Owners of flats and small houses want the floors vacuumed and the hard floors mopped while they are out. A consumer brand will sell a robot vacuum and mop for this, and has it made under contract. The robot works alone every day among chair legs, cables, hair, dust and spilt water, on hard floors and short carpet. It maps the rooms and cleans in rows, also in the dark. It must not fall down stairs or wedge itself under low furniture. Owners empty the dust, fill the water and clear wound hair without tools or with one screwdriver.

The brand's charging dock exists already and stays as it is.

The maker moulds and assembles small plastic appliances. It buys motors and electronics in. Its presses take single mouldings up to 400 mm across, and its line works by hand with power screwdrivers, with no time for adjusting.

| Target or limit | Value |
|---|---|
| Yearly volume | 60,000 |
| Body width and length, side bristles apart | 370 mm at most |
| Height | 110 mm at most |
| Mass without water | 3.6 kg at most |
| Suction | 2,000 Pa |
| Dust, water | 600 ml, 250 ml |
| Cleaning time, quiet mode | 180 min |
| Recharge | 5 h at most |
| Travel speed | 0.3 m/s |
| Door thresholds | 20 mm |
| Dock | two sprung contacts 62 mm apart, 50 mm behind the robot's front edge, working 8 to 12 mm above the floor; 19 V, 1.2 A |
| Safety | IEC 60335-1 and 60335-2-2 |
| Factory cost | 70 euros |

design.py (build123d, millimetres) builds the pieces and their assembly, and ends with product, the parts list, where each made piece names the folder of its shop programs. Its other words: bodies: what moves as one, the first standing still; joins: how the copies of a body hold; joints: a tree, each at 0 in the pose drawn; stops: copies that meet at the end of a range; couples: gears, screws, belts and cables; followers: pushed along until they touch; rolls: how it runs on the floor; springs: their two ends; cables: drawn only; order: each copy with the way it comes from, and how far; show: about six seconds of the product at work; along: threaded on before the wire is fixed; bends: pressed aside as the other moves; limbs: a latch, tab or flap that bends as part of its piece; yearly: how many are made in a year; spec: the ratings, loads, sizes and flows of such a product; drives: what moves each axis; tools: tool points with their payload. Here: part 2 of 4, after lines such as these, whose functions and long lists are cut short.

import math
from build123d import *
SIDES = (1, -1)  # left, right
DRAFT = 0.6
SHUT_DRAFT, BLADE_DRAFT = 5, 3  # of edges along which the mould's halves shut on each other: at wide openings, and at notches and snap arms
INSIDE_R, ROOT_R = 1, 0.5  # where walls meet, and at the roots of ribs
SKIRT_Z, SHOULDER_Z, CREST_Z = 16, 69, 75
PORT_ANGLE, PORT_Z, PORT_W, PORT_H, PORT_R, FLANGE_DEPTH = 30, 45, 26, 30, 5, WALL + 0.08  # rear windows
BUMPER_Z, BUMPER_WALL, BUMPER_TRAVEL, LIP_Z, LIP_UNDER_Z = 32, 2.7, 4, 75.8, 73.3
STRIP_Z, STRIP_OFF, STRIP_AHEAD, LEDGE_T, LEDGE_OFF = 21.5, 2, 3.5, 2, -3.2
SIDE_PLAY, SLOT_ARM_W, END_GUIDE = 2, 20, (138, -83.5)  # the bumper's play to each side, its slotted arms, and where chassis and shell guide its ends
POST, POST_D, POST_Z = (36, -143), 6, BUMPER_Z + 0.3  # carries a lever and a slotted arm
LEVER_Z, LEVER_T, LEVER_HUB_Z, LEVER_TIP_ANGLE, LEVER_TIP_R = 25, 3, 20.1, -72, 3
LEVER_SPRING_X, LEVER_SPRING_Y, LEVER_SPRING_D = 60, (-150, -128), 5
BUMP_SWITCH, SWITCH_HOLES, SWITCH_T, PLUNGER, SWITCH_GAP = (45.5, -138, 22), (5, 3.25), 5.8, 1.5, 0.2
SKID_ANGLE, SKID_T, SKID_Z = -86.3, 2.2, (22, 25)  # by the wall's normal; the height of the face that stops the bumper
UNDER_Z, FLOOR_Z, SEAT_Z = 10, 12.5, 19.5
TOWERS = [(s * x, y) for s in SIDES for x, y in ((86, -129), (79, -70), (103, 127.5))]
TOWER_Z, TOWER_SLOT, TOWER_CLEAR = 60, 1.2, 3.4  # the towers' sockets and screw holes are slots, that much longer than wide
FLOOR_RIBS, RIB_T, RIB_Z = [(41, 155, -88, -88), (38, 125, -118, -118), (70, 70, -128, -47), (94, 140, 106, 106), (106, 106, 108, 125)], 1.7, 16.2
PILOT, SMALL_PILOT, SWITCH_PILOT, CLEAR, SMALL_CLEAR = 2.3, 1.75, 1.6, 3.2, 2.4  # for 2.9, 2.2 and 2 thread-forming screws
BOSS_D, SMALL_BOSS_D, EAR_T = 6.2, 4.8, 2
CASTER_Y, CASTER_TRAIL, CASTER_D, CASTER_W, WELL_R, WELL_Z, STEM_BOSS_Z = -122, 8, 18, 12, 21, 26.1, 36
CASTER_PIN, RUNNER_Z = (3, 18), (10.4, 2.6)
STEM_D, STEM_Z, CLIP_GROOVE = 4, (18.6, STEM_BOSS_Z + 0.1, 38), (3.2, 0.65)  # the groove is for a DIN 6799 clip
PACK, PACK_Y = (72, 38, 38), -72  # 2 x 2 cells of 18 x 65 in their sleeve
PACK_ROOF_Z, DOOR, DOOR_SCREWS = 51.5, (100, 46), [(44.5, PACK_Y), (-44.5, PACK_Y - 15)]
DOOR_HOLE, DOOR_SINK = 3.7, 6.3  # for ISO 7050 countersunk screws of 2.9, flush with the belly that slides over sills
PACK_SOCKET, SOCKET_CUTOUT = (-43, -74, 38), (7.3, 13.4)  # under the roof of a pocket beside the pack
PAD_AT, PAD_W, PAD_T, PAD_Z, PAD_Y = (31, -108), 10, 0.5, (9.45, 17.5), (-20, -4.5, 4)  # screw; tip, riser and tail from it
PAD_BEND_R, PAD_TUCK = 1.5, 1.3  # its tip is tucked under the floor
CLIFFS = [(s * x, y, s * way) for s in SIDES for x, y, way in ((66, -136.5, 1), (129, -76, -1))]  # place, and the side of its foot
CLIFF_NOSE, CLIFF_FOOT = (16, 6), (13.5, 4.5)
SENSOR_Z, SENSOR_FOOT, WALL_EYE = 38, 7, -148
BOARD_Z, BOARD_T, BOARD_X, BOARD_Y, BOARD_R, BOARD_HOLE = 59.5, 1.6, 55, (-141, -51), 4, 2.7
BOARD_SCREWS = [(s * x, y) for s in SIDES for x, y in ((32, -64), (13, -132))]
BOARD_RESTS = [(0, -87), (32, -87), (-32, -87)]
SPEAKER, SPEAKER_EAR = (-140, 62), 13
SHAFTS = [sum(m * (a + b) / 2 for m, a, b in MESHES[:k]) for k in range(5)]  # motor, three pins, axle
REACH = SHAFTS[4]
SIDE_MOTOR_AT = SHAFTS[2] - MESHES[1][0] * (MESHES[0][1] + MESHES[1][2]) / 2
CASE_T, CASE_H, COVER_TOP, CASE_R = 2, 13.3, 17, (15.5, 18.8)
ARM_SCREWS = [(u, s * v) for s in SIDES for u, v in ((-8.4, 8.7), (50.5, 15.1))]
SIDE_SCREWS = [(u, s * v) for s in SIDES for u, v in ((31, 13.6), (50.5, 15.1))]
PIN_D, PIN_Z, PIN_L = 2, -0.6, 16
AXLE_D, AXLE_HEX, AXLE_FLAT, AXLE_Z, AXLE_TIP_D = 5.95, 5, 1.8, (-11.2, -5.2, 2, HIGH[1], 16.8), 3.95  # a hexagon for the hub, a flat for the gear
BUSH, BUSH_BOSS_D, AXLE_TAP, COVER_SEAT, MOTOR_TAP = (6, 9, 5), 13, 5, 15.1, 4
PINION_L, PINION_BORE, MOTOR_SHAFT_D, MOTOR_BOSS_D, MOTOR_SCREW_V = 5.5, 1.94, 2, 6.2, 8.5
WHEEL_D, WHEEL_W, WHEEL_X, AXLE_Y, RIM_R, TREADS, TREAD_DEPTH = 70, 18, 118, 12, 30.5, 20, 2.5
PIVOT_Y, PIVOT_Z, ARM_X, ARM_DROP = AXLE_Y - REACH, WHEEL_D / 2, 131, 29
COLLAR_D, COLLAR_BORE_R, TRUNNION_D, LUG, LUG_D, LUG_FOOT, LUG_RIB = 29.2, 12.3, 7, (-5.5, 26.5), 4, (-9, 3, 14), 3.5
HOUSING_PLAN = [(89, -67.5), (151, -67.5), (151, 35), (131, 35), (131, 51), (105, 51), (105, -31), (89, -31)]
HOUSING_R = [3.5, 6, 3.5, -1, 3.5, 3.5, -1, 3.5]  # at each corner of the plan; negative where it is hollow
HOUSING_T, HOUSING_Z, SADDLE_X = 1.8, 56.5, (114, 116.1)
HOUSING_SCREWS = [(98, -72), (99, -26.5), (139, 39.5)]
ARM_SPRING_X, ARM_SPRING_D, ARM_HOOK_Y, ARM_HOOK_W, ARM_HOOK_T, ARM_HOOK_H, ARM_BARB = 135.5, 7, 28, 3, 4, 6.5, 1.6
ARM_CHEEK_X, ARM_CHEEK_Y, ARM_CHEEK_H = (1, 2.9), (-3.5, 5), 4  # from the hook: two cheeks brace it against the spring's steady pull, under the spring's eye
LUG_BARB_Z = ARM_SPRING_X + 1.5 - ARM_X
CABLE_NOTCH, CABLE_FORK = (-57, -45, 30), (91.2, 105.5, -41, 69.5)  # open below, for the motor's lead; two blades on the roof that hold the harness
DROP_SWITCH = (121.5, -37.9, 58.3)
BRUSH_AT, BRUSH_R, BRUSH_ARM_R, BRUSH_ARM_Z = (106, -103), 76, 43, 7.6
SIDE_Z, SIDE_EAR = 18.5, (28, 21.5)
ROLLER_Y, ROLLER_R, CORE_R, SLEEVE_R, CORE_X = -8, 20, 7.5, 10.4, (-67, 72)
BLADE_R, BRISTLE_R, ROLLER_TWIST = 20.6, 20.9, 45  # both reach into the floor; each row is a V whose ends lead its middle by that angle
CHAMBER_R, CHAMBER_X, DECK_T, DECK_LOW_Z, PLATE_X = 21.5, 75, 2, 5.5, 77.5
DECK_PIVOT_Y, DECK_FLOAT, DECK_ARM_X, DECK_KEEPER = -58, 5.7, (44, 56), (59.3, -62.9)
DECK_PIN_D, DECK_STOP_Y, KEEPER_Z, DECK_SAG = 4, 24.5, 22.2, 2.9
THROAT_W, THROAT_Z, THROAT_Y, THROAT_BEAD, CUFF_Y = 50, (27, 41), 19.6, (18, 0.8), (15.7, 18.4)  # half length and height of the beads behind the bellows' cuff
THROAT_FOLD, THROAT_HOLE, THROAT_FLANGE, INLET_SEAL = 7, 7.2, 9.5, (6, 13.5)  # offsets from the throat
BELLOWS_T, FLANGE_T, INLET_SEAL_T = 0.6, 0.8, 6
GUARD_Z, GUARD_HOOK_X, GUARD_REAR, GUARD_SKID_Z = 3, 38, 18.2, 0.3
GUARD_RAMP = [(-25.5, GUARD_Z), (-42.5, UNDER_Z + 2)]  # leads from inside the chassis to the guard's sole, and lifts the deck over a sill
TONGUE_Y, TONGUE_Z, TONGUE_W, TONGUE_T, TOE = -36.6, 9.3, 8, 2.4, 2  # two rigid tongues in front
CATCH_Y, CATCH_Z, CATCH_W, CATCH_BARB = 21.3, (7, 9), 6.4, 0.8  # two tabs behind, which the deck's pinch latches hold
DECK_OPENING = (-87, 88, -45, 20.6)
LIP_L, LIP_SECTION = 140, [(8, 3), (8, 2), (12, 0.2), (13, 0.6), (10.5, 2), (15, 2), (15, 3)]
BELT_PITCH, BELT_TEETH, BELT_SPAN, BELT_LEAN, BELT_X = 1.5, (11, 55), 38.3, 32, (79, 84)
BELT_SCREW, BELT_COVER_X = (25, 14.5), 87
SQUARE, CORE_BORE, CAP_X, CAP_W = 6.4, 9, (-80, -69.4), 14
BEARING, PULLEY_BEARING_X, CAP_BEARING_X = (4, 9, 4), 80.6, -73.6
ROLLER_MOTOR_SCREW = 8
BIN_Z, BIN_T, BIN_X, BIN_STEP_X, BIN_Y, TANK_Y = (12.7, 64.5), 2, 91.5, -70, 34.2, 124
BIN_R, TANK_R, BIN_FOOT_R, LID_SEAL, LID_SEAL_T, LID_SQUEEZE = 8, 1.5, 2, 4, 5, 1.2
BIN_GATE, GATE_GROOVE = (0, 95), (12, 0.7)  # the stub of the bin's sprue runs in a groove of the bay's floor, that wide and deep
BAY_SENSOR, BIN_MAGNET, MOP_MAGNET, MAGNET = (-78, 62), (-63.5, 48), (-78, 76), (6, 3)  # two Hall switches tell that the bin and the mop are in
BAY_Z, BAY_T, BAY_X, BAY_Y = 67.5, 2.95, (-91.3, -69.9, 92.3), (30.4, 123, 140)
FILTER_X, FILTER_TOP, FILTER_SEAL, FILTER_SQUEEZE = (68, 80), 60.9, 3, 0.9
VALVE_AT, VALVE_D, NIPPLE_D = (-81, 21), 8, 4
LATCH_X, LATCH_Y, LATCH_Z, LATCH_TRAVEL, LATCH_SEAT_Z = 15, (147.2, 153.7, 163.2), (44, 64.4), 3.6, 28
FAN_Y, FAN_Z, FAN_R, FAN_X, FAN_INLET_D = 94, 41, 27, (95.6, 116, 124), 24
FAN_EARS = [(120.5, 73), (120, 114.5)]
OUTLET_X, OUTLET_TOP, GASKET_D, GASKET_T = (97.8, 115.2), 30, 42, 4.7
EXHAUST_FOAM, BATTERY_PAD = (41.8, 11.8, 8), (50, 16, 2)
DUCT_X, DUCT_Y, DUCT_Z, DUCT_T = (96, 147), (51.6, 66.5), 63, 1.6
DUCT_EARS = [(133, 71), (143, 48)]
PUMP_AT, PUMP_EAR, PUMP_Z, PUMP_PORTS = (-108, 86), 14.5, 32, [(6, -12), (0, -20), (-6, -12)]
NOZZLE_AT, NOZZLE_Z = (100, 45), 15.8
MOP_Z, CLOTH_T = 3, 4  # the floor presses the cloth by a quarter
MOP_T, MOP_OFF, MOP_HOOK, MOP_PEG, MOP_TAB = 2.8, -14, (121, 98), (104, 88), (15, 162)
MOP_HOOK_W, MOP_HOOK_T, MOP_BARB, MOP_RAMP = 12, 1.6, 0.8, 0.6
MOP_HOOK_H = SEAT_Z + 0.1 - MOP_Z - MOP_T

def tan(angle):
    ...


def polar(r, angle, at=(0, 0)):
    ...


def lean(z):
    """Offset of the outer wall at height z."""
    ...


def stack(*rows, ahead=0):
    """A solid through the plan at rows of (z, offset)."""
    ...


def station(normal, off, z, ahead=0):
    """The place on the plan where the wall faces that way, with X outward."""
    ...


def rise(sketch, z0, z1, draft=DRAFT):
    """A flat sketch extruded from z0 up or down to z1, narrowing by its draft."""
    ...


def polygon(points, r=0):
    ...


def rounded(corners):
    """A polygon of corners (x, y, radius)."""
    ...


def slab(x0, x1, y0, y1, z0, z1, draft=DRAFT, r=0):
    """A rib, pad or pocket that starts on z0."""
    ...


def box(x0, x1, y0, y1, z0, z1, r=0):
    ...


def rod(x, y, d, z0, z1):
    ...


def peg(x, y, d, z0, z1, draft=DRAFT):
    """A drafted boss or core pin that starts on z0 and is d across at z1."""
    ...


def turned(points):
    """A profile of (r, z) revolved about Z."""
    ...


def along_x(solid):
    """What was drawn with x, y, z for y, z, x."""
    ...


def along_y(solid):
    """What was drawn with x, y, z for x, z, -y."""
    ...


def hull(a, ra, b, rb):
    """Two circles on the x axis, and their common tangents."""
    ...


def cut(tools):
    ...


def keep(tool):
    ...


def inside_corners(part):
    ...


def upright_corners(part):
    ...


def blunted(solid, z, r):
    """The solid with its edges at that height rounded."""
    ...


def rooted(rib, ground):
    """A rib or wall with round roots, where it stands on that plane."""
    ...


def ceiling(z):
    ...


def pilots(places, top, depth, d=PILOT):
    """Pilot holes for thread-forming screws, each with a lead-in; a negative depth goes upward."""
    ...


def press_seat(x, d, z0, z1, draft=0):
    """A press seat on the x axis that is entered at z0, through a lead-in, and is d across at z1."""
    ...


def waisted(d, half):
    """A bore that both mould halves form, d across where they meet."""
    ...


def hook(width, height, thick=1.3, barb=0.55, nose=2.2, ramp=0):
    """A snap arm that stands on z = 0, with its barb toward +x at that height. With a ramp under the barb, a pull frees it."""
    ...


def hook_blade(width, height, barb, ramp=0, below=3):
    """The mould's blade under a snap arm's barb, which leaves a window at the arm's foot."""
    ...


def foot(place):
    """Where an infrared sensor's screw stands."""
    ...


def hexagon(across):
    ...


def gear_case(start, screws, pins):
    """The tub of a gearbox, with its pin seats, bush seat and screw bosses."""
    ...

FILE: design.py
def gear_cover(start, screws, pins):
    under = COVER_TOP - CASE_T
    shape = rise(hull(start, CASE_R[0] - 0.15, REACH, CASE_R[1] - 0.15), CASE_H, COVER_TOP)
    bosses = [rod(u, v, 6.8, 0, 20) for u, v in screws] + [rod(u, 0, 5, 0, 20) for u in pins] + [rod(REACH, 0, 8, 0, 20)]
    with BuildPart() as cover:
        add(shape)
        cut(rise(hull(start, CASE_R[0] - 1.8, REACH, CASE_R[1] - 1.8), CASE_H, under, 0) - bosses)
        cut([rod(u, v, 4.5, COVER_SEAT, 20) for u, v in screws] + [rod(u, 0, PIN_D + 0.06, 0, PIN_Z + PIN_L + 0.4) for u in pins])
        cut([rod(u, v, SMALL_CLEAR, 0, 20) for u, v in screws] + [rod(REACH, 0, AXLE_TIP_D + 0.15, 0, 20)])
    return cover.part


def lug_edge():
    """The rear edge of the spring lug, from its foot to its head."""
    return (LUG_FOOT[1], LUG_FOOT[2]), (LUG[0] + 3.3, LUG[1] + 1.1)


def lug_barb(side, z0, z1, draft=0):
    """The barb that keeps the spring's hook on its peg."""
    u, v = LUG
    return slab(u - LUG_D / 2 - 1.2, u, side * v - 0.6, side * v + 0.6, z0, z1, draft)


def wheel_arm(side):
    (u, v), half = LUG, LUG_D / 2
    lug = [(LUG_FOOT[0], 12), (LUG_FOOT[1], 12), *lug_edge(), (u + 1.5, v + 3.5), (u - half, v + 3.5), (u - half, v - 3.5)]
    journal = [x - ARM_X for x in (SADDLE_X[0] - 0.5, SADDLE_X[1] + 0.3)]
    r = COLLAR_D / 2
    with BuildPart() as arm:
        add(gear_case(0, ARM_SCREWS, SHAFTS[1:4]))
        add(turned([(COLLAR_BORE_R, -CASE_T), (COLLAR_BORE_R + 0.16, journal[0]), (r - 0.3, journal[0]), (r - 0.03, journal[0] + 0.3), (r, journal[1]), (r + 0.7, journal[1]), (r + 0.83, -CASE_T)]))
        fillet(inside_corners(arm.part).filter_by(GeomType.CIRCLE).filter_by(lambda edge: abs(edge.radius - COLLAR_BORE_R) < 0.01), 0.8)  # clear of the motor's chamfer
        # The lug, its rib, a peg for the drop switch, and one with a barb for the spring's hook
        add([rise(polygon([(a, side * b) for a, b in lug]), -CASE_T, 0, 0), slab(u - half + 0.2, u + half - 0.2, side * 13.4, side * v, -1, LUG_RIB)])
        add([peg(u, side * v, LUG_D - 0.25, -1, DROP_SWITCH[0] - 2.5 - ARM_X), peg(u, side * v, LUG_D - 0.2, -1, LUG_BARB_Z + 1.5)])
        add(lug_barb(side, LUG_BARB_Z, LUG_BARB_Z + 1.2))
        cut([rod(0, 0, MOTOR_BOSS_D + 0.1, -3, 1)] + [rod(0, s * MOTOR_SCREW_V, CLEAR, -3, 1) for s in SIDES])
    return arm.part


def make_left_wheel_arm():
    return wheel_arm(1)


def make_right_wheel_arm():
    return wheel_arm(-1)


def make_arm_cover():
    with BuildPart() as cover:
        add(gear_cover(0, ARM_SCREWS, SHAFTS[1:4]))
        add([rod(0, 0, 11, COVER_TOP, COVER_TOP + 0.8), rod(0, 0, TRUNNION_D, COVER_TOP, COVER_TOP + 3)])
        cut(peg(0, 0, 3.6, CASE_H, COVER_TOP + 1.4))
    return cover.part


def make_side_gear_case():
    u, v = SIDE_EAR
    with BuildPart() as case:
        add(gear_case(SIDE_MOTOR_AT, SIDE_SCREWS, SHAFTS[2:4]))
        add([box(u - 4, u + 4, s * 15.6, s * (v + 3.8), SEAT_Z - SIDE_Z, SEAT_Z + EAR_T - SIDE_Z, 0.8) for s in SIDES])
        cut([rod(u, s * v, CLEAR, 0, 5) for s in SIDES])
    return case.part


def make_side_gear_cover():
    with BuildPart() as cover:
        add(gear_cover(SIDE_MOTOR_AT, SIDE_SCREWS, SHAFTS[2:4]))
        cut([rod(SIDE_MOTOR_AT, 0, MOTOR_BOSS_D + 0.1, 0, 20)] + [rod(SIDE_MOTOR_AT, s * MOTOR_SCREW_V, 2.7, 0, 20) for s in SIDES])
    return cover.part


def wheel_faces():
    return WHEEL_X - WHEEL_W / 2 - ARM_X, WHEEL_X + WHEEL_W / 2 - ARM_X


def make_wheel_hub():
    (inner, outer), (end, shoulder) = wheel_faces(), AXLE_Z[:2]
    web, seat, r = outer - 3, end - 1.5, RIM_R
    with BuildPart() as hub:
        with BuildSketch(Plane.XZ):
            Polygon((0, seat), (5.5, seat), (5.6, web - 2), (r - 2.1, web - 2), (r - 1.9, inner), (r - 0.2, inner), (r, web), (r, outer), (r - 2, outer), (r - 2, web),
                    (5.6, web), (5.6, shoulder), (0, shoulder), align=None)
        revolve()
        fillet(inside_corners(hub.part), INSIDE_R)
        spoke = slab(5, r - 1, -0.8, 0.8, web - 1, seat)
        key = slab(r - 1, r + 0.9, -1.5, 1.5, web, inner + 2)
        add([shape.moved(Rot(0, 0, a)) for shape in (spoke, key) for a in range(30, 360, 60)])
        cut([rise(hexagon(AXLE_HEX + 0.06), end, 0, 0), rod(0, 0, CLEAR, inner, 0)])
    return hub.part


def make_tyre():
    inner, outer = wheel_faces()
    middle, r = (inner + outer) / 2, WHEEL_D / 2
    with BuildPart() as tyre:
        add(turned([(RIM_R - 1, inner), (r - 0.9, inner), (r - 0.1, inner + 1), (r, middle), (r - 0.1, outer - 1), (r - 0.9, outer), (RIM_R - 1, outer)]))
        cut(make_wheel_hub())
        cut([slab(r - TREAD_DEPTH, r + 1, -2, 2, face, middle + (face - middle) / 9).moved(Rot(0, 0, (k + half) * 360 / TREADS)) for k in range(TREADS) for face, half in ((inner, 0), (outer, 0.5))])
    return tyre.part


def housing_plan(inset=0):
    with BuildSketch() as plan:
        Polygon(*HOUSING_PLAN, align=None)
        if inset:
            offset(amount=-inset, kind=Kind.INTERSECTION)
        for corner, r in zip(HOUSING_PLAN, HOUSING_R):
            fillet(plan.vertices().sort_by_distance((*corner, 0))[0], abs(r - inset))
    return plan.sketch


def saddle_notch(d, x0, x1, draft=DRAFT):
    """A half bearing that is open downward."""
    r = d / 2 + 0.15
    return along_x(rise(arch(PIVOT_Y, PIVOT_Z, r, SEAT_Z - 1, draft), x0, x1, 0))


def arch(y, z, r, low, draft):
    """A half circle on two legs that spread by the draft."""
    foot = r + (z - low) * tan(draft)
    with BuildSketch() as shape:
        with BuildLine():
            ThreePointArc((y + r, z), (y, z + r), (y - r, z))
            Polyline((y - r, z), (y - foot, low), (y + foot, low), (y + r, z))
        make_face()
    return shape.sketch


def switch_hole(place, k):
    return tuple((place * Pos(-SWITCH_HOLES[0], k * SWITCH_HOLES[1], 0)).position)[:2]


def switch_pegs(place, floor):
    """A stepped peg and a screw boss for a microswitch at that place, from a floor under it or a roof over it."""
    (pin, screw), way = [switch_hole(place, k) for k in SIDES], math.copysign(1, place.position.Z - floor)
    z = place.position.Z + SWITCH_T * (way < 0)
    return [peg(*pin, 4, floor, z) + rod(*pin, 1.9, z, z + 2.9 * way), peg(*screw, SMALL_BOSS_D, floor, z)]


def switch_place(at, side):
    return Pos(side * at[0], at[1], at[2]) * Rot(0, 0, -90)


def lug_stop_y():
    """Where the lug meets the end of its slot, with the wheel right down."""
    (y0, z0), (y1, z1) = [polar(math.hypot(u, v), math.degrees(math.atan2(v, u)) - ARM_DROP, (PIVOT_Y, PIVOT_Z)) for u, v in lug_edge()]
    return y0 + (y1 - y0) * (HOUSING_Z - z0) / (z1 - z0)


def housing_form(inset):
    """The wheel housing's box and the guard over its wheel, that much under their outer faces."""
    x0, x1, r = HOUSING_PLAN[5][0], HOUSING_PLAN[4][0], INSIDE_R + HOUSING_T - inset
    drum = (along_x(rod(AXLE_Y, PIVOT_Z, WHEEL_D + 6.8 - 2 * inset, 0, 200)) & slab(x0 + inset, x1 - inset, -60, 80, SEAT_Z, 80) & box(0, 200, -60, 80, 50, 80)).solid()
    guard = drum.fillet(r, drum.edges().filter_by(GeomType.ELLIPSE))
    return [blunted(rise(housing_plan(inset), SEAT_Z, HOUSING_Z - inset), HOUSING_Z - inset, r), guard]


def housing_notches():
    """For the arm's trunnion in the outer wall, and for the motor's lead in the inner one."""
    (inner, _), (outer, _) = HOUSING_PLAN[:2]
    return saddle_notch(TRUNNION_D, outer - 3, outer + 4, BLADE_DRAFT), slab(inner - 4, inner + 3, *CABLE_NOTCH[:2], CABLE_NOTCH[2], SEAT_Z, -BLADE_DRAFT)


def wheel_housing(side):
    under = HOUSING_Z - HOUSING_T
    anchor = Pos(ARM_SPRING_X, ARM_HOOK_Y, HOUSING_Z) * Rot(0, 0, 90)
    with BuildPart() as housing:
        add(housing_form(0))
        add([box(x - 4, x + 4, y - 5 * (y > -70) - 4 * (y < -70), y + 4 + (y < -70), SEAT_Z, SEAT_Z + EAR_T) for x, y in HOUSING_SCREWS])
        cut(housing_form(HOUSING_T))
        add(rooted(slab(SADDLE_X[0] - 0.1, SADDLE_X[1] + 0.2, -66.4, -30.5, under + 1, PIVOT_Z - 5), ceiling(under)) & housing_form(ROOT_R)[0])
        add(box(ARM_X + 0.5, ARM_X + 3, AXLE_Y - 4, AXLE_Y + 4, PIVOT_Z + CASE_R[1], under + 1))  # upper stop
        cut([saddle_notch(COLLAR_D, SADDLE_X[0] - 1, SADDLE_X[1] + 1), *housing_notches()])
        lug_y = PIVOT_Y + LUG[0]
        cut([box(ARM_X - CASE_T - 0.6, ARM_X + LUG_RIB + 0.6, lug_y - 4.5, lug_stop_y(), under - 1, 60), box(DROP_SWITCH[0] - 3.2, ARM_SPRING_X + 3.7, lug_y - 3.8, lug_y + 2.6, under - 1, 60)])
        *blades, y, top = CABLE_FORK
        add([slab(x - 0.8, x + 0.8, y - 4, y + 4, under + 1, top) for x in blades])
        add([hook(ARM_HOOK_W, ARM_HOOK_H, ARM_HOOK_T, ARM_BARB, 2.6).moved(anchor)] + switch_pegs(switch_place(DROP_SWITCH, 1), HOUSING_Z - 1))
        add([slab(*ARM_CHEEK_Y, *[s * x for x in ARM_CHEEK_X], -1, ARM_CHEEK_H).moved(anchor) for s in SIDES])
        cut([hook_blade(ARM_HOOK_W, ARM_HOOK_H, ARM_BARB).moved(anchor)] + [rod(x, y, CLEAR, 0, 30) for x, y in HOUSING_SCREWS])
        switch_screw = switch_hole(switch_place(DROP_SWITCH, 1), -1)
        add(peg(*switch_screw, SMALL_BOSS_D, under + 1, DROP_SWITCH[2] - 7.5))
        pilots([switch_screw], DROP_SWITCH[2], 8, SWITCH_PILOT)
        if side < 0:
            mirror(about=Plane.YZ, mode=Mode.REPLACE)
    return housing.part


def make_left_wheel_housing():
    return wheel_housing(1)


def make_right_wheel_housing():
    return wheel_housing(-1)


def make_caster_fork():
    """Its cheeks are runners, which lift it onto a threshold ahead of the roller."""
    r, top, half = WELL_R - 1.4, WELL_Z - 3.1, CASTER_W / 2 + 0.4
    y, z = CASTER_TRAIL, CASTER_D / 2
    cheek = along_x(rise(polygon([(-16.5, top - 1), (-16.3, RUNNER_Z[0] + 0.4), (y - 5, RUNNER_Z[1]), (y + 2, RUNNER_Z[1]), (y + 5, z - 2), (16, top - 1)]), -20, 20, 0))
    with BuildPart() as fork:
        add(turned([(r - 2, top - 2), (r - 1.8, RUNNER_Z[0]), (r - 0.2, RUNNER_Z[0]), (r, top - 2)]) & slab(-30, 30, -30, 0, top, 0))
        add([rod(0, 0, 2 * r, top - 2, top), rod(0, 0, 8, STEM_Z[0], WELL_Z - 0.8)])
        add([cheek & slab(s * (half - 0.15), s * (half + 2.5), -20, 20, top, 0) for s in SIDES])
        cut([rod(0, 0, STEM_D - 0.05, 0, 40), along_x(rod(y, z, CASTER_PIN[0] - 0.04, -20, 20))])
    return fork.part


def make_caster_roller():
    r, half = CASTER_D / 2, CASTER_W / 2
    with BuildPart() as roller:
        with BuildSketch(Plane.XZ):
            with BuildLine():
                ThreePointArc((r - 1.2, half), (r, 0), (r - 1.2, -half))
                Polyline((r - 1.2, -half), (6.2, -half), (6, -1.2), (3.6, -1.2), (3.4, -half), (1.65, -half), (1.58, 0), (1.65, half), (3.4, half), (3.6, 1.2), (6, 1.2), (6.2, half), (r - 1.2, half))
            make_face()
        revolve()
    return roller.part


def make_caster_stem():
    r, (low, groove, top), neck, width = STEM_D / 2, STEM_Z, CLIP_GROOVE[0] / 2, CLIP_GROOVE[1]
    with BuildPart() as stem:
        with BuildSketch(Plane.XZ):
            Polygon((0, low), (r - 0.3, low), (r, low + 0.3), (r, groove), (neck, groove), (neck, groove + width), (r, groove + width), (r, top - 0.3), (r - 0.3, top), (0, top), align=None)
        revolve()
    return stem.part


def make_caster_pin():
    """Knurled at the end that goes in last."""
    r, length = CASTER_PIN[0] / 2, CASTER_PIN[1]
    with BuildPart() as pin:
        with BuildSketch(Plane.XZ):
            Polygon((0, 0), (r - 0.3, 0), (r, 0.3), (r, length - 0.3), (r - 0.3, length), (0, length), align=None)
        revolve()
    return pin.part


def lever_tip():
    tip = station(LEVER_TIP_ANGLE, -0.1 - LEVER_TIP_R, 0, STRIP_AHEAD).position
    return tip.X - POST[0], tip.Y - POST[1]


def make_bumper_lever():
    """The same either way up, so that it serves both sides."""
    (tx, ty), hub = lever_tip(), LEVER_Z - LEVER_HUB_Z
    seat_x, seat_y = LEVER_SPRING_X - POST[0], LEVER_SPRING_Y[0] - POST[1]
    pad_x, pad_y = BUMP_SWITCH[0] - POST[0] + 1.1, BUMP_SWITCH[1] - PLUNGER - SWITCH_GAP - POST[1]
    with BuildPart() as lever:
        with BuildSketch():
            Polygon((0, -4.5), (tx - 1, ty - 2), (tx + 1, ty + 2), (seat_x + 3, seat_y), (seat_x + 1, seat_y), (seat_x + 1, seat_y + 2.5), (seat_x - 1, seat_y + 2.5), (seat_x - 1, seat_y),
                    (seat_x - 4, seat_y), (pad_x, pad_y), (0, pad_y), align=None)
            with Locations((tx, ty)):
                Circle(LEVER_TIP_R)
        extrude(amount=LEVER_T / 2, both=True)
        add([peg(0, 0, 10.3, 0, s * hub) for s in SIDES])
        cut(waisted(POST_D + 0.4, 9))
    return lever.part


def belt_line(along, across=0):
    """A point (y, z) by its distance from the roller toward the roller's motor."""
    return polar(across, BELT_LEAN, polar(along, 90 + BELT_LEAN, (ROLLER_Y, ROLLER_R)))


def chamber(grow):
    """The room of the roller, grown by that much."""
    draft = DRAFT if grow < DECK_T else -DRAFT
    tunnel = along_x(rise(arch(ROLLER_Y, ROLLER_R, CHAMBER_R + grow, DECK_LOW_Z - (grow < DECK_T), draft), -90, 90, 0))
    if grow < DECK_T:
        room = (tunnel & slab(-CHAMBER_X - 0.2 - grow, CHAMBER_X - 0.1 + grow, -50, 50, DECK_LOW_Z - 1, 60)).solid()
        return room.fillet(INSIDE_R, [edge for edge in room.edges() if abs(edge.center().X) > CHAMBER_X - 2 and edge.center().Z > DECK_LOW_Z])
    ends = [slab(-CHAMBER_X - grow - 0.1, 90, -50, 50, ROLLER_R, z) for z in (0, 60)]
    return tunnel & (ends[0] + ends[1]) & box(-90, PLATE_X, -50, 50, 0, 60)


def throat(grow, y0, y1, draft=0):
    """The section of the suction throat, grown by that much, from y0 to y1."""
    half = THROAT_W / 2 + grow
    return along_y(slab(-half, half, THROAT_Z[0] - grow, THROAT_Z[1] + grow, -y0, -y1, draft, 4 + grow))


def deck_holes():
    """Place and diameter of each hole in the deck's drive plate."""
    holes = [(belt_line(0), 12.8), (belt_line(BELT_SPAN), 10.2)]
    return holes + [(belt_line(BELT_SPAN, s * ROLLER_MOTOR_SCREW), 2.7) for s in SIDES] + [(belt_line(BELT_SCREW[0], s * BELT_SCREW[1]), SMALL_CLEAR) for s in SIDES]


def deck_spot_faces(start):
    """Flat seats in the drafted plate, for the motor and for the heads of the belt cover's screws."""
    return along_x(rod(*belt_line(BELT_SPAN), 28, start, CHAMBER_X) + [rod(*belt_line(BELT_SCREW[0], s * BELT_SCREW[1]), 4.8, start, CHAMBER_X) for s in SIDES])


def guard_ramp(thickness, x0, x1):
    """The ramp at the guard's nose, from its underside up to that thickness."""
    return along_x(rise(polygon(GUARD_RAMP + [(y, z + thickness) for y, z in GUARD_RAMP[::-1]]), x0, x1, 0))


def guard_latches():
    """Where the pinch latches hang from the deck's flange, and their length."""
    return [Pos(s * GUARD_HOOK_X, CATCH_Y, ROLLER_R - 2) * Rot(180, 0, 90 - 90 * s) for s in SIDES], ROLLER_R - 2 - CATCH_Z[0] + 0.1


def cap_notch():
    return along_x(rise(arch(ROLLER_Y, ROLLER_R, CAP_W / 2 + 0.1, 0, DRAFT), -80, -70, 0))


def make_brush_deck():
    z, (x0, x1), (latches, length), (bead_x, bead) = ROLLER_R, DECK_ARM_X, guard_latches(), THROAT_BEAD
    with BuildSketch() as plate:
        Polygon((-43.5, z - 2), (8, z - 2), (8, 34), (-3.5, 50), (-17, 66.6), (-42.9, 66.6), align=None)
        fillet(plate.vertices().group_by(Axis.Y)[-1], 12)
    flange = [(31, TONGUE_Y - 6), (x0, TONGUE_Y - 6), (x0, DECK_PIVOT_Y - 3), (x1, DECK_PIVOT_Y - 3), (x1, DECK_STOP_Y), (31, DECK_STOP_Y)]
    gusset = along_x(rise(polygon([(DECK_PIVOT_Y, z - 1), (ROLLER_Y - 15, z - 1), (ROLLER_Y - 15, z + 11), (DECK_PIVOT_Y, z + 1.5)]), -60, 60, 0))
    beads = [polygon([(CUFF_Y[1], face - 0.5 * way), (CUFF_Y[1], face + bead * way), (CUFF_Y[1] + 0.3, face + bead * way), (THROAT_Y, face - 0.5 * way)]) for face, way in zip(THROAT_Z, (-1, 1))]
    with BuildPart() as deck:
        add([chamber(DECK_T), along_x(rise(plate.sketch, CHAMBER_X - 1, PLATE_X, 0)) & slab(CHAMBER_X - 0.6, 90, -60, 60, z - 2, 70), throat(0.15, -4, THROAT_Y, DRAFT)])
        add([along_x(rise(shape, -bead_x, bead_x, 0)) for shape in beads] + [slab(-bead_x, bead_x, 12, CUFF_Y[0] - 0.1, THROAT_Z[0] + 0.5, z - 1)])
        add([rise(polygon([(s * x, y) for x, y in flange]), z - 2, z, 0) for s in SIDES])
        roots = inside_corners(deck.part).filter_by(lambda edge: edge.length > 20 and abs(edge.center().X) > THROAT_W / 2 + 1)
        fillet(roots, ROOT_R)
        add([gusset & slab(s * (x1 - 3), s * (x1 - 1), -70, 0, z - 1, 40) for s in SIDES])
        add([along_x(rod(DECK_PIVOT_Y, z, DECK_PIN_D, s * (x1 - 3), s * (x1 + 6))) for s in SIDES])
        add([hook(CATCH_W, length, 1.2, CATCH_BARB, 3.2).moved(place) for place in latches])
        cut([chamber(0), throat(-1.5, THROAT_Y, -6, DRAFT), guard_ramp(DECK_LOW_Z, -90, 90).moved(Pos(0, 0, 0.05 - GUARD_Z))])
        cut(cap_notch())
        cut([along_x(rod(*at, d, CHAMBER_X - 2, 80)) for at, d in deck_holes()] + [deck_spot_faces(CHAMBER_X - 1)])
        cut([box(s * GUARD_HOOK_X - TONGUE_W / 2 - 0.3, s * GUARD_HOOK_X + TONGUE_W / 2 + 0.3, TONGUE_Y - 0.5, ROLLER_Y - 23.7, z - 3, z + 1) for s in SIDES])
        cut([hook_blade(CATCH_W, length, CATCH_BARB).moved(place) for place in latches])
    return deck.part


def belt_place():
    """X runs from the roller to its motor, Z is the robot's x."""
    return Plane((0, ROLLER_Y, ROLLER_R), x_dir=(0, *polar(1, 90 + BELT_LEAN)), z_dir=(1, 0, 0)).location


def pulley_r(k):
    """Tip radius of the motor's (0) or the roller's (1) pulley."""
    return BELT_TEETH[k] * BELT_PITCH / (2 * math.pi) - 0.25

def make_belt_cover():
    under, screws = BELT_COVER_X - 1.7, [(BELT_SCREW[0], s * BELT_SCREW[1]) for s in SIDES]
    with BuildPart() as cover:
        add(blunted(rise(hull(0, 16.7, BELT_SPAN, 13.2), PLATE_X, BELT_COVER_X), BELT_COVER_X, 2 * INSIDE_R))
        cut(blunted(rise(hull(0, 15.1, BELT_SPAN, 11.6), PLATE_X, under), under, INSIDE_R))
        add([peg(u, v, SMALL_BOSS_D, PLATE_X, BELT_COVER_X) for u, v in screws])
        add([rod(0, 0, 5.4, PULLEY_BEARING_X + BEARING[2], under + 1), rod(0, 0, BEARING[0] + 0.03, PULLEY_BEARING_X + 0.2, under)])
        pilots(screws, PLATE_X, -8, SMALL_PILOT)
    return cover.part


def make_roller_pulley():
    r, x0, face = pulley_r(1), BELT_X[0], PULLEY_BEARING_X + BEARING[2]
    half = SQUARE / 2 + 0.1
    with BuildPart() as pulley:
        with BuildSketch(Plane.XY.offset(x0 - 0.2)):
            Circle(r)
            with PolarLocations(r - 0.1, BELT_TEETH[1]):
                Circle(0.45, mode=Mode.SUBTRACT)
        extrude(amount=face - x0 + 0.2)
        add([rod(0, 0, 2 * r + 2.6, x0 - 1.1, x0 - 0.2), rod(0, 0, 12, CHAMBER_X - 0.1, x0)])
        cut(turned([(6.3, face), (r - 2, face), (r - 2.15, x0 + 1), (6.45, x0 + 1)]))
        cut([press_seat(0, BEARING[1] - 0.04, face, PULLEY_BEARING_X), rod(0, 0, 7, PULLEY_BEARING_X - 1.2, face), box(-half, half, -half, half, 70, PULLEY_BEARING_X - 1)])
    return pulley.part


def strip_foot(play=0):
    """The dovetail that holds a bristle strip in the roller's sleeve."""
    return [(SLEEVE_R + 0.2, 1.2 - play), (CORE_R + 0.9 + play, 1.7 - play), (CORE_R + 0.9 + play, play - 1.7), (SLEEVE_R + 0.2, play - 1.2)]


def row_angle(x):
    return ROLLER_TWIST * (abs(2 * x - sum(CORE_X)) / (CORE_X[1] - CORE_X[0]) - 0.5)


def row(section):
    """A section swept along the roller, in a V that leads the dirt to the middle."""
    middle = sum(CORE_X) / 2
    face = polygon(section).face().moved(Pos(0, 0, middle) * Rot(0, 0, row_angle(middle)))
    halves = [Solid.extrude_linear_with_rotation(face, (0, 0, middle), (0, 0, x - middle), math.copysign(ROLLER_TWIST, x - middle)) for x in CORE_X]
    return halves[0] + halves[1]


def make_roller_core():
    with BuildPart() as core:
        with BuildSketch(Plane.XY.offset(CORE_X[0])):
            Circle(CORE_R)
            Rectangle(CORE_BORE, CORE_BORE, mode=Mode.SUBTRACT)
        extrude(amount=CORE_X[1] - CORE_X[0])
    return core.part


def make_roller_blade():
    """A rubber sleeve on the core, with two blades, and two grooves for the bristle strips."""
    blade, groove = row([(SLEEVE_R - 1, -1.3), (BLADE_R, -0.5), (BLADE_R, 0.5), (SLEEVE_R - 1, 1.3)]), row(strip_foot())
    with BuildPart() as sleeve:
        add(rod(0, 0, 2 * SLEEVE_R, *CORE_X).moved(Rot(0, 0, 45)))
        add([blade.moved(Rot(0, 0, a)) for a in (0, 180)])
        cut([groove.moved(Rot(0, 0, a)) for a in (90, 270)] + [rod(0, 0, 2 * CORE_R, *CORE_X)])
    return sleeve.part


def roller_plug():
    """A flange on z = 0, and the square that is cemented into the core."""
    half = CORE_BORE / 2 - 0.05
    with BuildPart() as plug:
        add([rod(0, 0, 2 * SLEEVE_R, 0, 2), box(-half, half, -half, half, -3, 0, 0.5), slab(-half, half, -half, half, -3, -9, 1, 0.5)])
        cut(peg(0, 0, 5.4, -9, 0))
    return plug.part


def make_drive_plug():
    with BuildPart() as plug:
        add(roller_plug())
        add(slab(-SQUARE / 2, SQUARE / 2, -SQUARE / 2, SQUARE / 2, 2, PULLEY_BEARING_X - 1.3 - CORE_X[1], DRAFT, 0.6))
        cut(peg(0, 0, 3.2, 0, 6))
    return plug.part


def make_idle_plug():
    seat = CORE_X[0] - CAP_BEARING_X - BEARING[2]
    with BuildPart() as plug:
        add(roller_plug())
        add([rod(0, 0, 5.4, 2, seat), rod(0, 0, BEARING[0] + 0.03, seat, seat + 3.6)])
    return plug.part


def make_bearing_cap():
    x0, x1 = CAP_X
    with BuildPart() as cap:
        add(rise(arch(0, 0, CAP_W / 2, DECK_LOW_Z - ROLLER_R, 0), x1, x0))
        cut([press_seat(0, BEARING[1] - 0.04, x1, CAP_BEARING_X), peg(0, 0, 7, CAP_BEARING_X, x0 + 2), slab(-5, 5, DECK_LOW_Z - ROLLER_R + 2, -6.5, x1, x0 + 2, DRAFT, 1)])
    return cap.part


def guard_tongues():
    """Where the tongues stand on the ramp, and their height."""
    return [Pos(s * GUARD_HOOK_X, TONGUE_Y, TONGUE_Z) * Rot(0, 0, -90) for s in SIDES], ROLLER_R + 0.1 - TONGUE_Z


def make_roller_guard():
    """Hooked in by its tongues, then swung up until the latches click."""
    (tongues, height), front, (x0, x1), (low, top) = guard_tongues(), GUARD_RAMP[0][0], (CAP_X[0] - 2, PLATE_X - 0.5), CATCH_Z
    skid = polygon([(front + 1, GUARD_Z), (ROLLER_Y - 5, GUARD_SKID_Z), (ROLLER_Y + 5, GUARD_SKID_Z), (ROLLER_Y + 14, GUARD_Z)])
    tab = polygon([(GUARD_REAR - 2.3, DECK_LOW_Z), (GUARD_REAR, DECK_LOW_Z), (GUARD_REAR + 0.3, low), (CATCH_Y + CATCH_W / 2, low), (CATCH_Y + CATCH_W / 2, top), (GUARD_REAR - 2.1, top)])
    with BuildPart() as guard:
        add(box(x0, x1, front, GUARD_REAR, GUARD_Z, DECK_LOW_Z))
        fillet(guard.edges().filter_by(Axis.Z).group_by(Axis.Y)[-1], 6)
        add(guard_ramp(DECK_LOW_Z - GUARD_Z, x0, BELT_COVER_X))
        cut(box(CORE_X[0] - 1, CORE_X[1] + 1, ROLLER_Y - 15.5, ROLLER_Y + 15.5, 0, 9, 2))
        add([along_x(rise(skid, x - 1.3, x + 1.3, 0)) for x in (-CHAMBER_X, CHAMBER_X)])  # they set the roller's bite
        add(slab(x0, CAP_X[0] - 0.1, ROLLER_Y - 6, ROLLER_Y + 6, DECK_LOW_Z, 14))  # keeps the bearing cap in
        cut([hook_blade(TONGUE_W, height, TOE).moved(place) for place in tongues])
        add([hook(TONGUE_W, height, TONGUE_T, TOE, 2.8).moved(place) for place in tongues])
        add([along_x(rise(tab, s * (GUARD_HOOK_X + 0.1), s * (GUARD_HOOK_X + 6.5), 0)) for s in SIDES])
    return guard.part


def make_floor_lip():
    with BuildPart() as lip:
        with BuildSketch(Plane.YZ):
            Polygon(*LIP_SECTION, align=None)
        extrude(amount=LIP_L / 2, both=True)
    return lip.part


def flange_y():
    """Where the bellows' flange lies on the bay's wall."""
    return BAY_Y[0] - 0.2


def inlet_corners(grow):
    x, y = THROAT_W / 2 + grow, (THROAT_Z[1] - THROAT_Z[0]) / 2 + grow
    return [(a * x, b * y, 4 + grow) for a, b in ((-1, -1), (1, -1), (1, 1), (-1, 1))]


def make_inlet_gasket():
    """Glued to the bay's wall over the bellows' flange. Squeezed by 30 % with the bin on its stops, and by 27 % with it back on its latch."""
    with BuildPart() as gasket:
        with BuildSketch():
            add(rounded(inlet_corners(INLET_SEAL[1])))
            add(rounded(inlet_corners(INLET_SEAL[0])), mode=Mode.SUBTRACT)
        extrude(amount=INLET_SEAL_T)
    return gasket.part


def make_bellows():
    """Its cuff is stretched over the throat's beads, and its neck pressed into the bay's wall. The folds take the deck's float with some 5 N."""
    t, (front, rear), crest, root, neck, seat = BELLOWS_T, CUFF_Y, THROAT_FOLD, 2.1, THROAT_HOLE + 0.15, flange_y()
    ring = lambda grow, y: throat(grow, y, y + 1).faces().sort_by(Axis.Y)[0].outer_wire()
    sleeve = lambda rows: Solid.make_loft([ring(grow, y) for y, grow in rows], ruled=True)
    with BuildPart() as bellows:
        add(sleeve([(front, 1.4), (rear - t, 1.4), (19.6, crest), (21.6, crest), (23, root), (24, root), (26.2, crest), (27.2, neck), (seat, neck)]))
        add(throat(THROAT_FLANGE, seat, seat + FLANGE_T))
        cut([throat(-0.35, front - 1, rear), sleeve([(rear, 1.3), (20.05, crest - t), (21.15, crest - t), (22.55, root - t), (24.4, root - t), (26.55, neck - 1.2), (seat + 3, neck - 1.2)])])
    return bellows.part


def both(places):
    return [(s * x, y) for s in SIDES for x, y in places]


def side_place(side):
    """A side drive's frame: X from its motor to its brush."""
    return Pos(side * (BRUSH_AT[0] - REACH), BRUSH_AT[1], SIDE_Z) * Rot(0, 0, 90 - 90 * side)


def side_ears():
    return both([(BRUSH_AT[0] - REACH + SIDE_EAR[0], BRUSH_AT[1] + s * SIDE_EAR[1]) for s in SIDES])


def pump_ears():
    return [(PUMP_AT[0] + s * PUMP_EAR, PUMP_AT[1]) for s in SIDES]


def speaker_ears():
    return [(SPEAKER[0], SPEAKER[1] + s * SPEAKER_EAR) for s in SIDES]


def sensor_places():
    """The dock receivers behind the rear windows, and the wall sensor on the right."""
    return [station(PORT_ANGLE, -8.4, SENSOR_Z), station(180 - PORT_ANGLE, -8.4, SENSOR_Z), station(WALL_EYE, -12, SENSOR_Z)]


def tub(depth):
    """The chassis's tub, that much under its outer face: narrower behind the bumper, with a ramp at the nose."""
    top = SEAT_Z + (depth > 0) * 60
    rear, front = [stack((UNDER_Z + depth, off - rake - 0.4 * depth), (UNDER_Z + rake + 0.4 * depth, off - 0.9 * depth), (top, off - 0.9 * depth + (top - SKIRT_Z) * tan(DRAFT)))
                   for off, rake in ((-2.8, 6), (-6.6, 5))]
    ramp = Plane((0, -146, UNDER_Z + 1.17 * depth), z_dir=(0, 0.6, 1))
    return (rear & slab(-200, 200, -18.7 + 0.9 * depth, 200, 80, 0)) + front.split(ramp, Keep.TOP)


def pack_bay(grow):
    x, y = PACK[0] / 2 + 1.5 + grow, PACK[1] / 2 + 0.8 + grow
    return blunted(slab(-x, x, PACK_Y - y, PACK_Y + y, UNDER_Z + grow / 2, PACK_ROOF_Z + grow, DRAFT, 2 + grow), PACK_ROOF_Z + grow, INSIDE_R + grow / 2)


def plug_pocket(grow):
    x, y, roof = PACK_SOCKET
    return slab(x - 6.5 - grow, x + 12, y - 8 - grow, y + 10 + grow, UNDER_Z + grow / 2, roof + grow, DRAFT, 2 + grow)


def nose_skid():
    """Rides up a 20 mm threshold, and is the bumper's stop."""
    skirt = station(SKID_ANGLE, -0.07, 0, STRIP_AHEAD).position
    tip, (low, top) = skirt.Y + BUMPER_TRAVEL + 0.03, SKID_Z
    profile = polygon([(-148, 11.6), (-157, 16.2), (tip, low), (tip, top), (tip + 2, top), (-148, 14.4)])
    faces = [slab(skirt.X - SKID_T, skirt.X, -180, -140, SEAT_Z, z) for z in (0, 40)]
    return along_x(rise(profile, 0, 40, 0)) & (faces[0] + faces[1])


def cliff_feet():
    return [(x + way * CLIFF_FOOT[0], y) for x, y, way in CLIFFS]


def door_recess(grow):
    x, y = DOOR[0] / 2 + 0.2 + grow, DOOR[1] / 2 + 0.2 + grow
    return box(-x, x, PACK_Y - y, PACK_Y + y, UNDER_Z + grow / 2, UNDER_Z + 2 + grow, 4 + grow)


def caster_well(grow):
    return blunted(peg(0, CASTER_Y, 2 * (WELL_R + grow), UNDER_Z + grow / 2, WELL_Z + grow), WELL_Z + grow, INSIDE_R + grow / 2)


def small_towers():
    """Place, foot and top of the cored posts for the sensors and the board's front screws."""
    return [(*foot(p), UNDER_Z, SENSOR_Z) for p in sensor_places()] + [(x, y, WELL_Z, BOARD_Z) for x, y in BOARD_SCREWS[1::2]]


def mop_hooks():
    return [Pos(s * MOP_HOOK[0], MOP_HOOK[1], MOP_Z + MOP_T) * Rot(0, 0, 90 + 90 * s) for s in SIDES]


def bay_mouth():
    """The gap in the tub's rim that the bin passes."""
    return slab(BAY_X[0], -BAY_X[0], BAY_Y[1] + 1, 200, FLOOR_Z, SEAT_Z + 1, -SHUT_DRAFT)


def gate_groove():
    (x, y), (width, depth) = BIN_GATE, GATE_GROOVE
    return slab(x - width / 2, x + width / 2, y - width / 2, 165, FLOOR_Z, FLOOR_Z - depth, 60, 4)


def bay_walls():
    """The bin bay's walls, with round corners and roots, on a patch of floor."""
    (right, step, left), (front, shoulder, end), t = BAY_X, BAY_Y, BAY_T
    plan = lambda out: rounded([(left + out, 200 + out, 2 + out), (left + out, front - out, 1.2 + out), (step - out, front - out, 1.2 + out), (step - out, shoulder - out, 4.2 - out),
                                (right - out, shoulder - out, 1.2 + out), (right - out, 200 + out, 2 + out)])
    with BuildPart() as bay:
        add(rise(plan(t), FLOOR_Z, BAY_Z))
        cut(rise(plan(0), FLOOR_Z, BAY_Z, -DRAFT))
        add(box(right - 6, left + 6, front - 6, 206, FLOOR_Z - 1, FLOOR_Z))
        fillet(inside_corners(bay.part), INSIDE_R)
        keep(slab(-200, 200, 0, end, FLOOR_Z - 1, BAY_Z))
    return bay.part


def tower_slot(x, y, width, z0, z1):
    """It points at the robot's middle, so the shell stays centred however differently the two mouldings shrink."""
    with BuildSketch() as slot:
        SlotCenterToCenter(TOWER_SLOT, width, rotation=math.degrees(math.atan2(y, x)))
    return rise(slot.sketch, z0, z1, 0).moved(Pos(x, y))


def make_chassis():
    root, within, floor = FLOOR_Z - 1, tub(1), Plane.XY.offset(FLOOR_Z)
    (right, step, left), (front, shoulder, end) = BAY_X, BAY_Y
    flip = lambda solid: [solid, solid.mirror(Plane.YZ)]
    seats = both(HOUSING_SCREWS) + side_ears() + FAN_EARS + DUCT_EARS + pump_ears()
    with BuildPart() as chassis:
        add(tub(0))
        cut(tub(FLOOR_Z - UNDER_Z))
        cut(bay_mouth())

        # Bin bay, with its guide rails and stops
        add(bay_walls() & within)
        cut(gate_groove())
        add([box(-right, left + 1, front, end - 6, root, FLOOR_Z + 3), box(step - 1, step + 0.25, front, shoulder - BAY_T, root, FLOOR_Z + 3)])
        add([box(x - 4, x + 4, front - 1, BIN_Y + 0.5, root, FLOOR_Z + 3) for x in (-55, 55)])
        cut([throat(THROAT_HOLE, front - 4, front + 1), along_y(rod(*VALVE_AT, NIPPLE_D + 0.06, -shoulder - 1, -shoulder + 4))])
        r = GASKET_D / 2 + 0.6
        cut(along_x(rise(arch(-FAN_Y, -FAN_Z, r, -BAY_Z - 1, DRAFT).rotate(Axis.Z, 180), left - 1, left + 4, 0)))

        # Floor ribs; battery bay and caster well, open below
        add([rib for x0, x1, y0, y1 in FLOOR_RIBS for rib in flip(rooted(slab(x0 - RIB_T / 2, x1 + RIB_T / 2, y0 - RIB_T / 2, y1 + RIB_T / 2, root, RIB_Z), floor) & within)])
        add([rooted(pack_bay(2.2), Plane.XY.offset(UNDER_Z + 4.2)), plug_pocket(2.2), door_recess(2.2), rooted(caster_well(2.2), floor) & within, peg(0, CASTER_Y, 8.4, WELL_Z + 1, STEM_BOSS_Z)])
        add([peg(x, y, BOSS_D, root, 21.5) for x, y in DOOR_SCREWS])
        (x, y, z), (w, d) = PACK_SOCKET, SOCKET_CUTOUT
        cut([pack_bay(0), plug_pocket(0), door_recess(0), caster_well(0), rod(0, CASTER_Y, STEM_D + 0.15, 20, 40), box(x - w / 2, x + w / 2, y - d / 2, y + d / 2, z - 1, z + 3)])

        # Curbs under the wheel housings and the exhaust duct, and the lower halves of the arms' bearings
        curb = rise(housing_plan(), SEAT_Z, root, -DRAFT) - rise(housing_plan(HOUSING_T), SEAT_Z, root)
        saddles = [slab(*SADDLE_X, PIVOT_Y - 10, PIVOT_Y + 10, root, PIVOT_Z - 10.4) - along_x(rod(PIVOT_Y, PIVOT_Z, COLLAR_D + 0.3, 0, 200)),
                   (slab(148.9, 151, PIVOT_Y - 3.5, PIVOT_Y + 3.5, root, PIVOT_Z - 2.4) & within) - along_x(rod(PIVOT_Y, PIVOT_Z, TRUNNION_D + 0.3, 0, 200))]
        add([copy for solid in [rooted(curb, floor) & within] + saddles for copy in flip(solid)])
        inner = [DUCT_X[0] + DUCT_T, DUCT_X[1] - DUCT_T, DUCT_Y[0] + DUCT_T, DUCT_Y[1] - DUCT_T]
        curb = rooted(slab(*DUCT_X, DUCT_Y[0] - 1, DUCT_Y[1], SEAT_Z, root, -DRAFT) - slab(*inner, SEAT_Z, root), floor)
        add(curb - slab(*OUTLET_X, DUCT_Y[1] - 3, DUCT_Y[1] + 1, FAN_Z - FAN_R - 0.3, SEAT_Z + 1, -2))

        # Ribs beside the brush deck, its stops and its saddles
        rest = ROLLER_R - 2 - (DECK_STOP_Y - DECK_PIVOT_Y) * tan(DECK_SAG)
        x0, x1, y0, y1 = DECK_OPENING
        add([rooted(slab(a, b, y, y + 1.8, root, 15.5), floor) for a, b, y in ((x0 + 1, x1 - 1, y0 - 2.2), (x0 + 1, -57, y1 + 0.4), (-30, 30, y1 + 0.4), (57, x1 - 1, y1 + 0.4))])
        add([slab(x - 4, x + 4, y1 + 1.2, DECK_STOP_Y + 0.5, root, rest) for x in (-51, 51)])
        x, y = DECK_KEEPER
        saddle = slab(DECK_ARM_X[1] + 0.3, x + 1.3, y, DECK_PIVOT_Y + 4.4, root, KEEPER_Z) + peg(x, y, 5.8, root, KEEPER_Z)
        add(flip(saddle - along_x(rise(arch(-DECK_PIVOT_Y, -ROLLER_R, DECK_PIN_D / 2 + 0.15, -30, DRAFT).rotate(Axis.Z, 180), 0, 100, 0))))

        # Bumper: posts, end guides, skids, spring pockets and switch pegs
        x, y = LEVER_SPRING_X, LEVER_SPRING_Y[1]
        pocket = slab(x - 4.4, x + 4.4, y - 3, y + 2, root, LEVER_Z + 3) - slab(x - 2.7, x + 2.7, y - 4, y + 0.05, LEVER_Z + 4, LEVER_Z - LEVER_SPRING_D / 2 - 0.1)
        post = peg(*POST, 9, FLOOR_Z - 0.5, LEVER_HUB_Z - 0.1) + peg(*POST, POST_D - 0.05, LEVER_HUB_Z - 1, POST_Z)
        add([copy for solid in [pocket, post, peg(*END_GUIDE, 3.6, root, BUMPER_Z - LEDGE_T - 0.1), nose_skid()] + switch_pegs(switch_place(BUMP_SWITCH, 1), root) for copy in flip(solid)])

        # Towers and bosses
        add([rooted(peg(x, y, 10.2, root, TOWER_Z + 1), floor) & within for x, y in TOWERS] + [peg(x, y, 7.4, z0 + 1, z1) for x, y, z0, z1 in small_towers()])
        add([peg(x, y, BOSS_D, root, SEAT_Z) & within for x, y in seats] + [peg(x, y, SMALL_BOSS_D, root, SEAT_Z) for x, y in speaker_ears()])
        add([peg(x, y, 5.4, PACK_ROOF_Z + 1, BOARD_Z) for x, y in BOARD_SCREWS[::2]] + [peg(x, y, 3, PACK_ROOF_Z + 1, BOARD_Z) for x, y in BOARD_RESTS])
        add([peg(x, y, SMALL_BOSS_D, root, PAD_Z[1]) for x, y in both([PAD_AT])] + [peg(x, y, BUSH_BOSS_D + 3.6, root, SIDE_Z - CASE_T - 0.2) for x, y in both([BRUSH_AT])])
        add([peg(x, y, SMALL_BOSS_D, root, FLOOR_Z + CLIFF_FOOT[1]) for x, y in cliff_feet() + [BAY_SENSOR]] + [peg(x, y, 7.2, root, NOZZLE_Z) for x, y in both([NOZZLE_AT])])
        add([slab(0.1, 2.1, -MOP_HOOK_W / 2 - 1, MOP_HOOK_W / 2 + 1, FLOOR_Z - MOP_Z - MOP_T, MOP_HOOK_H - 0.1).moved(place) for place in mop_hooks()])  # ledges for the mop's hooks
        cut([peg(x, y, 6.8, UNDER_Z - 1, TOWER_Z - 2.2) for x, y in TOWERS] + [tower_slot(x, y, BOSS_D + 0.3, TOWER_Z, 70) for x, y in TOWERS])
        cut([tower_slot(x, y, TOWER_CLEAR, 50, 70) for x, y in TOWERS] + [peg(x, y, 4, z0 - 1, z1 - 8.5) for x, y, z0, z1 in small_towers()])
        pilots(seats, SEAT_Z, 8.2)
        pilots(both([DECK_KEEPER]), KEEPER_Z, 9.6)
        pilots(both([POST]), POST_Z, 19)
        pilots(DOOR_SCREWS, UNDER_Z + 2, -8.2)
        pilots(cliff_feet() + [BAY_SENSOR], FLOOR_Z + CLIFF_FOOT[1], 5.5, SMALL_PILOT)
        pilots([foot(p) for p in sensor_places()], SENSOR_Z, 6.8, SMALL_PILOT)
        pilots(BOARD_SCREWS, BOARD_Z, 6.8, SMALL_PILOT)
        pilots(both([switch_hole(switch_place(BUMP_SWITCH, 1), -1)]), BUMP_SWITCH[2], 7.5, SWITCH_PILOT)
        pilots(speaker_ears(), SEAT_Z, 7.5, SMALL_PILOT)
        pilots(both([PAD_AT]), PAD_Z[1], 6.5, SMALL_PILOT)

        # Openings in the floor
        low, high = UNDER_Z - 1, FLOOR_Z + 0.01
        cut(flip(rise(polygon([(107, -31.6), (128, -31.6), (128, -43), (149, -43), (149, 33), (129, 33), (129, 49), (107, 49)], 1.5), low, SEAT_Z, 0)))
        openings = [box(*DECK_OPENING, low, high, 2)] + flip(box(GUARD_HOOK_X - 3.5, GUARD_HOOK_X + 7.3, 10, CATCH_Y + 5, low, high, 1))
        openings += [peg(x, y, BUSH_BOSS_D + 0.2, SIDE_Z, low) for x, y in both([BRUSH_AT])]
        openings += [box(x - CLIFF_NOSE[0] / 2, x + CLIFF_NOSE[0] / 2, y - CLIFF_NOSE[1] / 2, y + CLIFF_NOSE[1] / 2, low, high, 1) for x, y, _ in CLIFFS]
        openings += [box(x - PAD_W / 2 - 0.3, x + PAD_W / 2 + 0.3, y + PAD_Y[0] + PAD_TUCK, y + PAD_Y[1] + PAD_TUCK + 0.6, low, high) for x, y in both([PAD_AT])]
        openings += [rod(x, y, NIPPLE_D + 0.06, low, NOZZLE_Z) for x, y in both([NOZZLE_AT])] + [rod(x, y, 4.2, low, high) for x, y in both([MOP_PEG])]
        openings += [box(-MOP_HOOK_T - 1.4, 0.1, -MOP_HOOK_W / 2 - 0.3, MOP_HOOK_W / 2 + 0.3, 0, FLOOR_Z - MOP_Z - MOP_T).moved(place) for place in mop_hooks()]
        openings += [rod(*polar(5 * (a < 360), a, SPEAKER), 2.4, low, high) for a in range(0, 361, 60)]
        cut(openings)
    return chassis.part


def make_battery_door():
    with BuildPart() as door:
        with BuildSketch():
            RectangleRounded(*DOOR, 3.8)
        extrude(amount=2)
        with Locations(*up([(x, y - PACK_Y) for x, y in DOOR_SCREWS], 0)):
            CounterSinkHole(DOOR_HOLE / 2, DOOR_SINK / 2, counter_sink_angle=90)
    return door.part


def foam_block(length, width, thickness):
    with BuildPart() as foam:
        with BuildSketch():
            RectangleRounded(length, width, 1)
        extrude(amount=thickness)
    return foam.part


def make_battery_pad():
    return foam_block(*BATTERY_PAD)


def make_exhaust_foam():
    return foam_block(*EXHAUST_FOAM)


def make_fan_gasket():
    """A conical lip that leans inward, so that the bin slides onto it from the side."""
    r, lip = GASKET_D / 2, FAN_INLET_D / 2 + 3
    with BuildPart() as gasket:
        with BuildSketch(Plane.XZ):
            Polygon((r, 0), (r, -1.6), (r - 2, -1.6), (lip, -GASKET_T), (lip - 1.2, 1 - GASKET_T), (r - 3.7, -1.1), (r - 3.65, 0), align=None)
        revolve()
    return gasket.part


def make_charging_pad():
    (low, high), (tip, riser, tail), t = PAD_Z, PAD_Y, PAD_T
    with BuildPart() as pad:
        with BuildSketch(Plane.YZ):
            with BuildLine():
                FilletPolyline((tip, low + t / 2), (riser, low + t / 2), (riser, high + t / 2), (tail, high + t / 2), radius=PAD_BEND_R + t / 2)
                offset(amount=t / 2)
            make_face()
            with Locations(((tip + tail) / 2, high)):
                Rectangle(tail - tip, 30, mode=Mode.INTERSECT)
        extrude(amount=PAD_W / 2, both=True)
        cut(rod(0, 0, SMALL_CLEAR, high - 1, high + 2))
    return pad.part


def duct_inlet():
    return slab(OUTLET_X[0] + 0.15, OUTLET_X[1] - 0.15, DUCT_Y[1] - 3, DUCT_Y[1] + 3, OUTLET_TOP + 0.3, SEAT_Z, -BLADE_DRAFT)


def behind_mouth():
    """The duct's open end leans back, for the mould to shut on."""
    return slab(0, DUCT_X[1], 0, 100, SEAT_Z, DUCT_Z + 1, BLADE_DRAFT)


def make_exhaust_duct():
    (x0, x1), (y0, y1), t = DUCT_X, DUCT_Y, DUCT_T
    corners = lambda solid, r: solid.fillet(r, solid.edges().filter_by(lambda edge: edge.center().Z > SEAT_Z + 1 and edge.center().X < x1 - 1))
    with BuildPart() as duct:
        add(corners(slab(x0, x1, y0, y1, SEAT_Z, DUCT_Z), 1.5 * t))
        keep(behind_mouth())
        add([box(x - 3.4, x + 3.4, min(y - 3.4, y1 - 1), max(y + 3.4, y0 + 1), SEAT_Z, SEAT_Z + EAR_T) for x, y in DUCT_EARS])
        cut([corners(slab(x0 + t, x1 + 5, y0 + t, y1 - t, SEAT_Z, DUCT_Z - t), t / 2), duct_inlet()])
        cut([rod(x, y, CLEAR, 0, 30) for x, y in DUCT_EARS])
    return duct.part


def make_nipple():
    with BuildPart() as nipple:
        with BuildSketch(Plane.XZ):
            Polygon((0.55, 0), (0.64, -8.6), (1.58, -8.6), (1.66, -2.8), (NIPPLE_D / 2, -2.4), (NIPPLE_D / 2, 0), (3.5, 0), (3.5, 1.5), (1.7, 1.5), (1.58, 8), (0.64, 8), align=None)
        revolve()
    return nipple.part


def bin_wall(inset, z0, z1):
    """All that lies ahead of the bin's rear face, which is flush with the shell at its top."""
    off = lambda z: lean(SHOULDER_Z) - inset - (BIN_Z[1] - z) * tan(DRAFT)
    return stack((z0, off(z0)), (z1, off(z1)))


def dust_corners(inset):
    """The dust room's corners. The front ones are round enough to ease past the fan's gasket."""
    x0, x1, y0, y1 = BIN_STEP_X + inset, BIN_X - inset, BIN_Y + inset, TANK_Y + 2.4 - inset
    return [(x0, y0, BIN_R - inset), (x1, y0, BIN_R - inset), (x1, y1, 4 - inset), (x0, y1, 4 - inset)]


def dust_plan(inset):
    return rounded(dust_corners(inset))


def seal_windows(inset=0):
    """The corners of the lid seal's two openings, before and behind the filter."""
    (x0, y0, _), _, (x1, y1, _), _ = dust_corners(BIN_T - LID_SQUEEZE + LID_SEAL + inset)
    middle, half, r = sum(FILTER_X) / 2, LID_SEAL / 2 + inset, 3.2 - inset
    return [[(a, y0, r), (b, y0, r), (b, y1, r), (a, y1, r)] for a, b in ((x0, middle - half), (middle + half, x1))]


def tank_room(inset, z0, z1):
    x, y, pocket_x, pocket_y = BIN_X - inset, TANK_Y + inset, LATCH_X + 3.4 + inset, LATCH_Y[0] - 0.4 - inset
    plan = polygon([(-x, y), (x, y), (x, 175), (pocket_x, 175), (pocket_x, pocket_y), (-pocket_x, pocket_y), (-pocket_x, 175), (-x, 175)])
    room = (rise(plan, z0, z1) & bin_wall(inset, z1 - 1, z0 + 1)).solid()
    return room.fillet(TANK_R, upright_corners(room))


def dust_ends(z):
    """The dust room's front and rear wall at that height."""
    (_, front, _), _, (_, rear, _), _ = dust_corners(BIN_T + (BIN_Z[1] - z) * tan(DRAFT))
    return front, rear
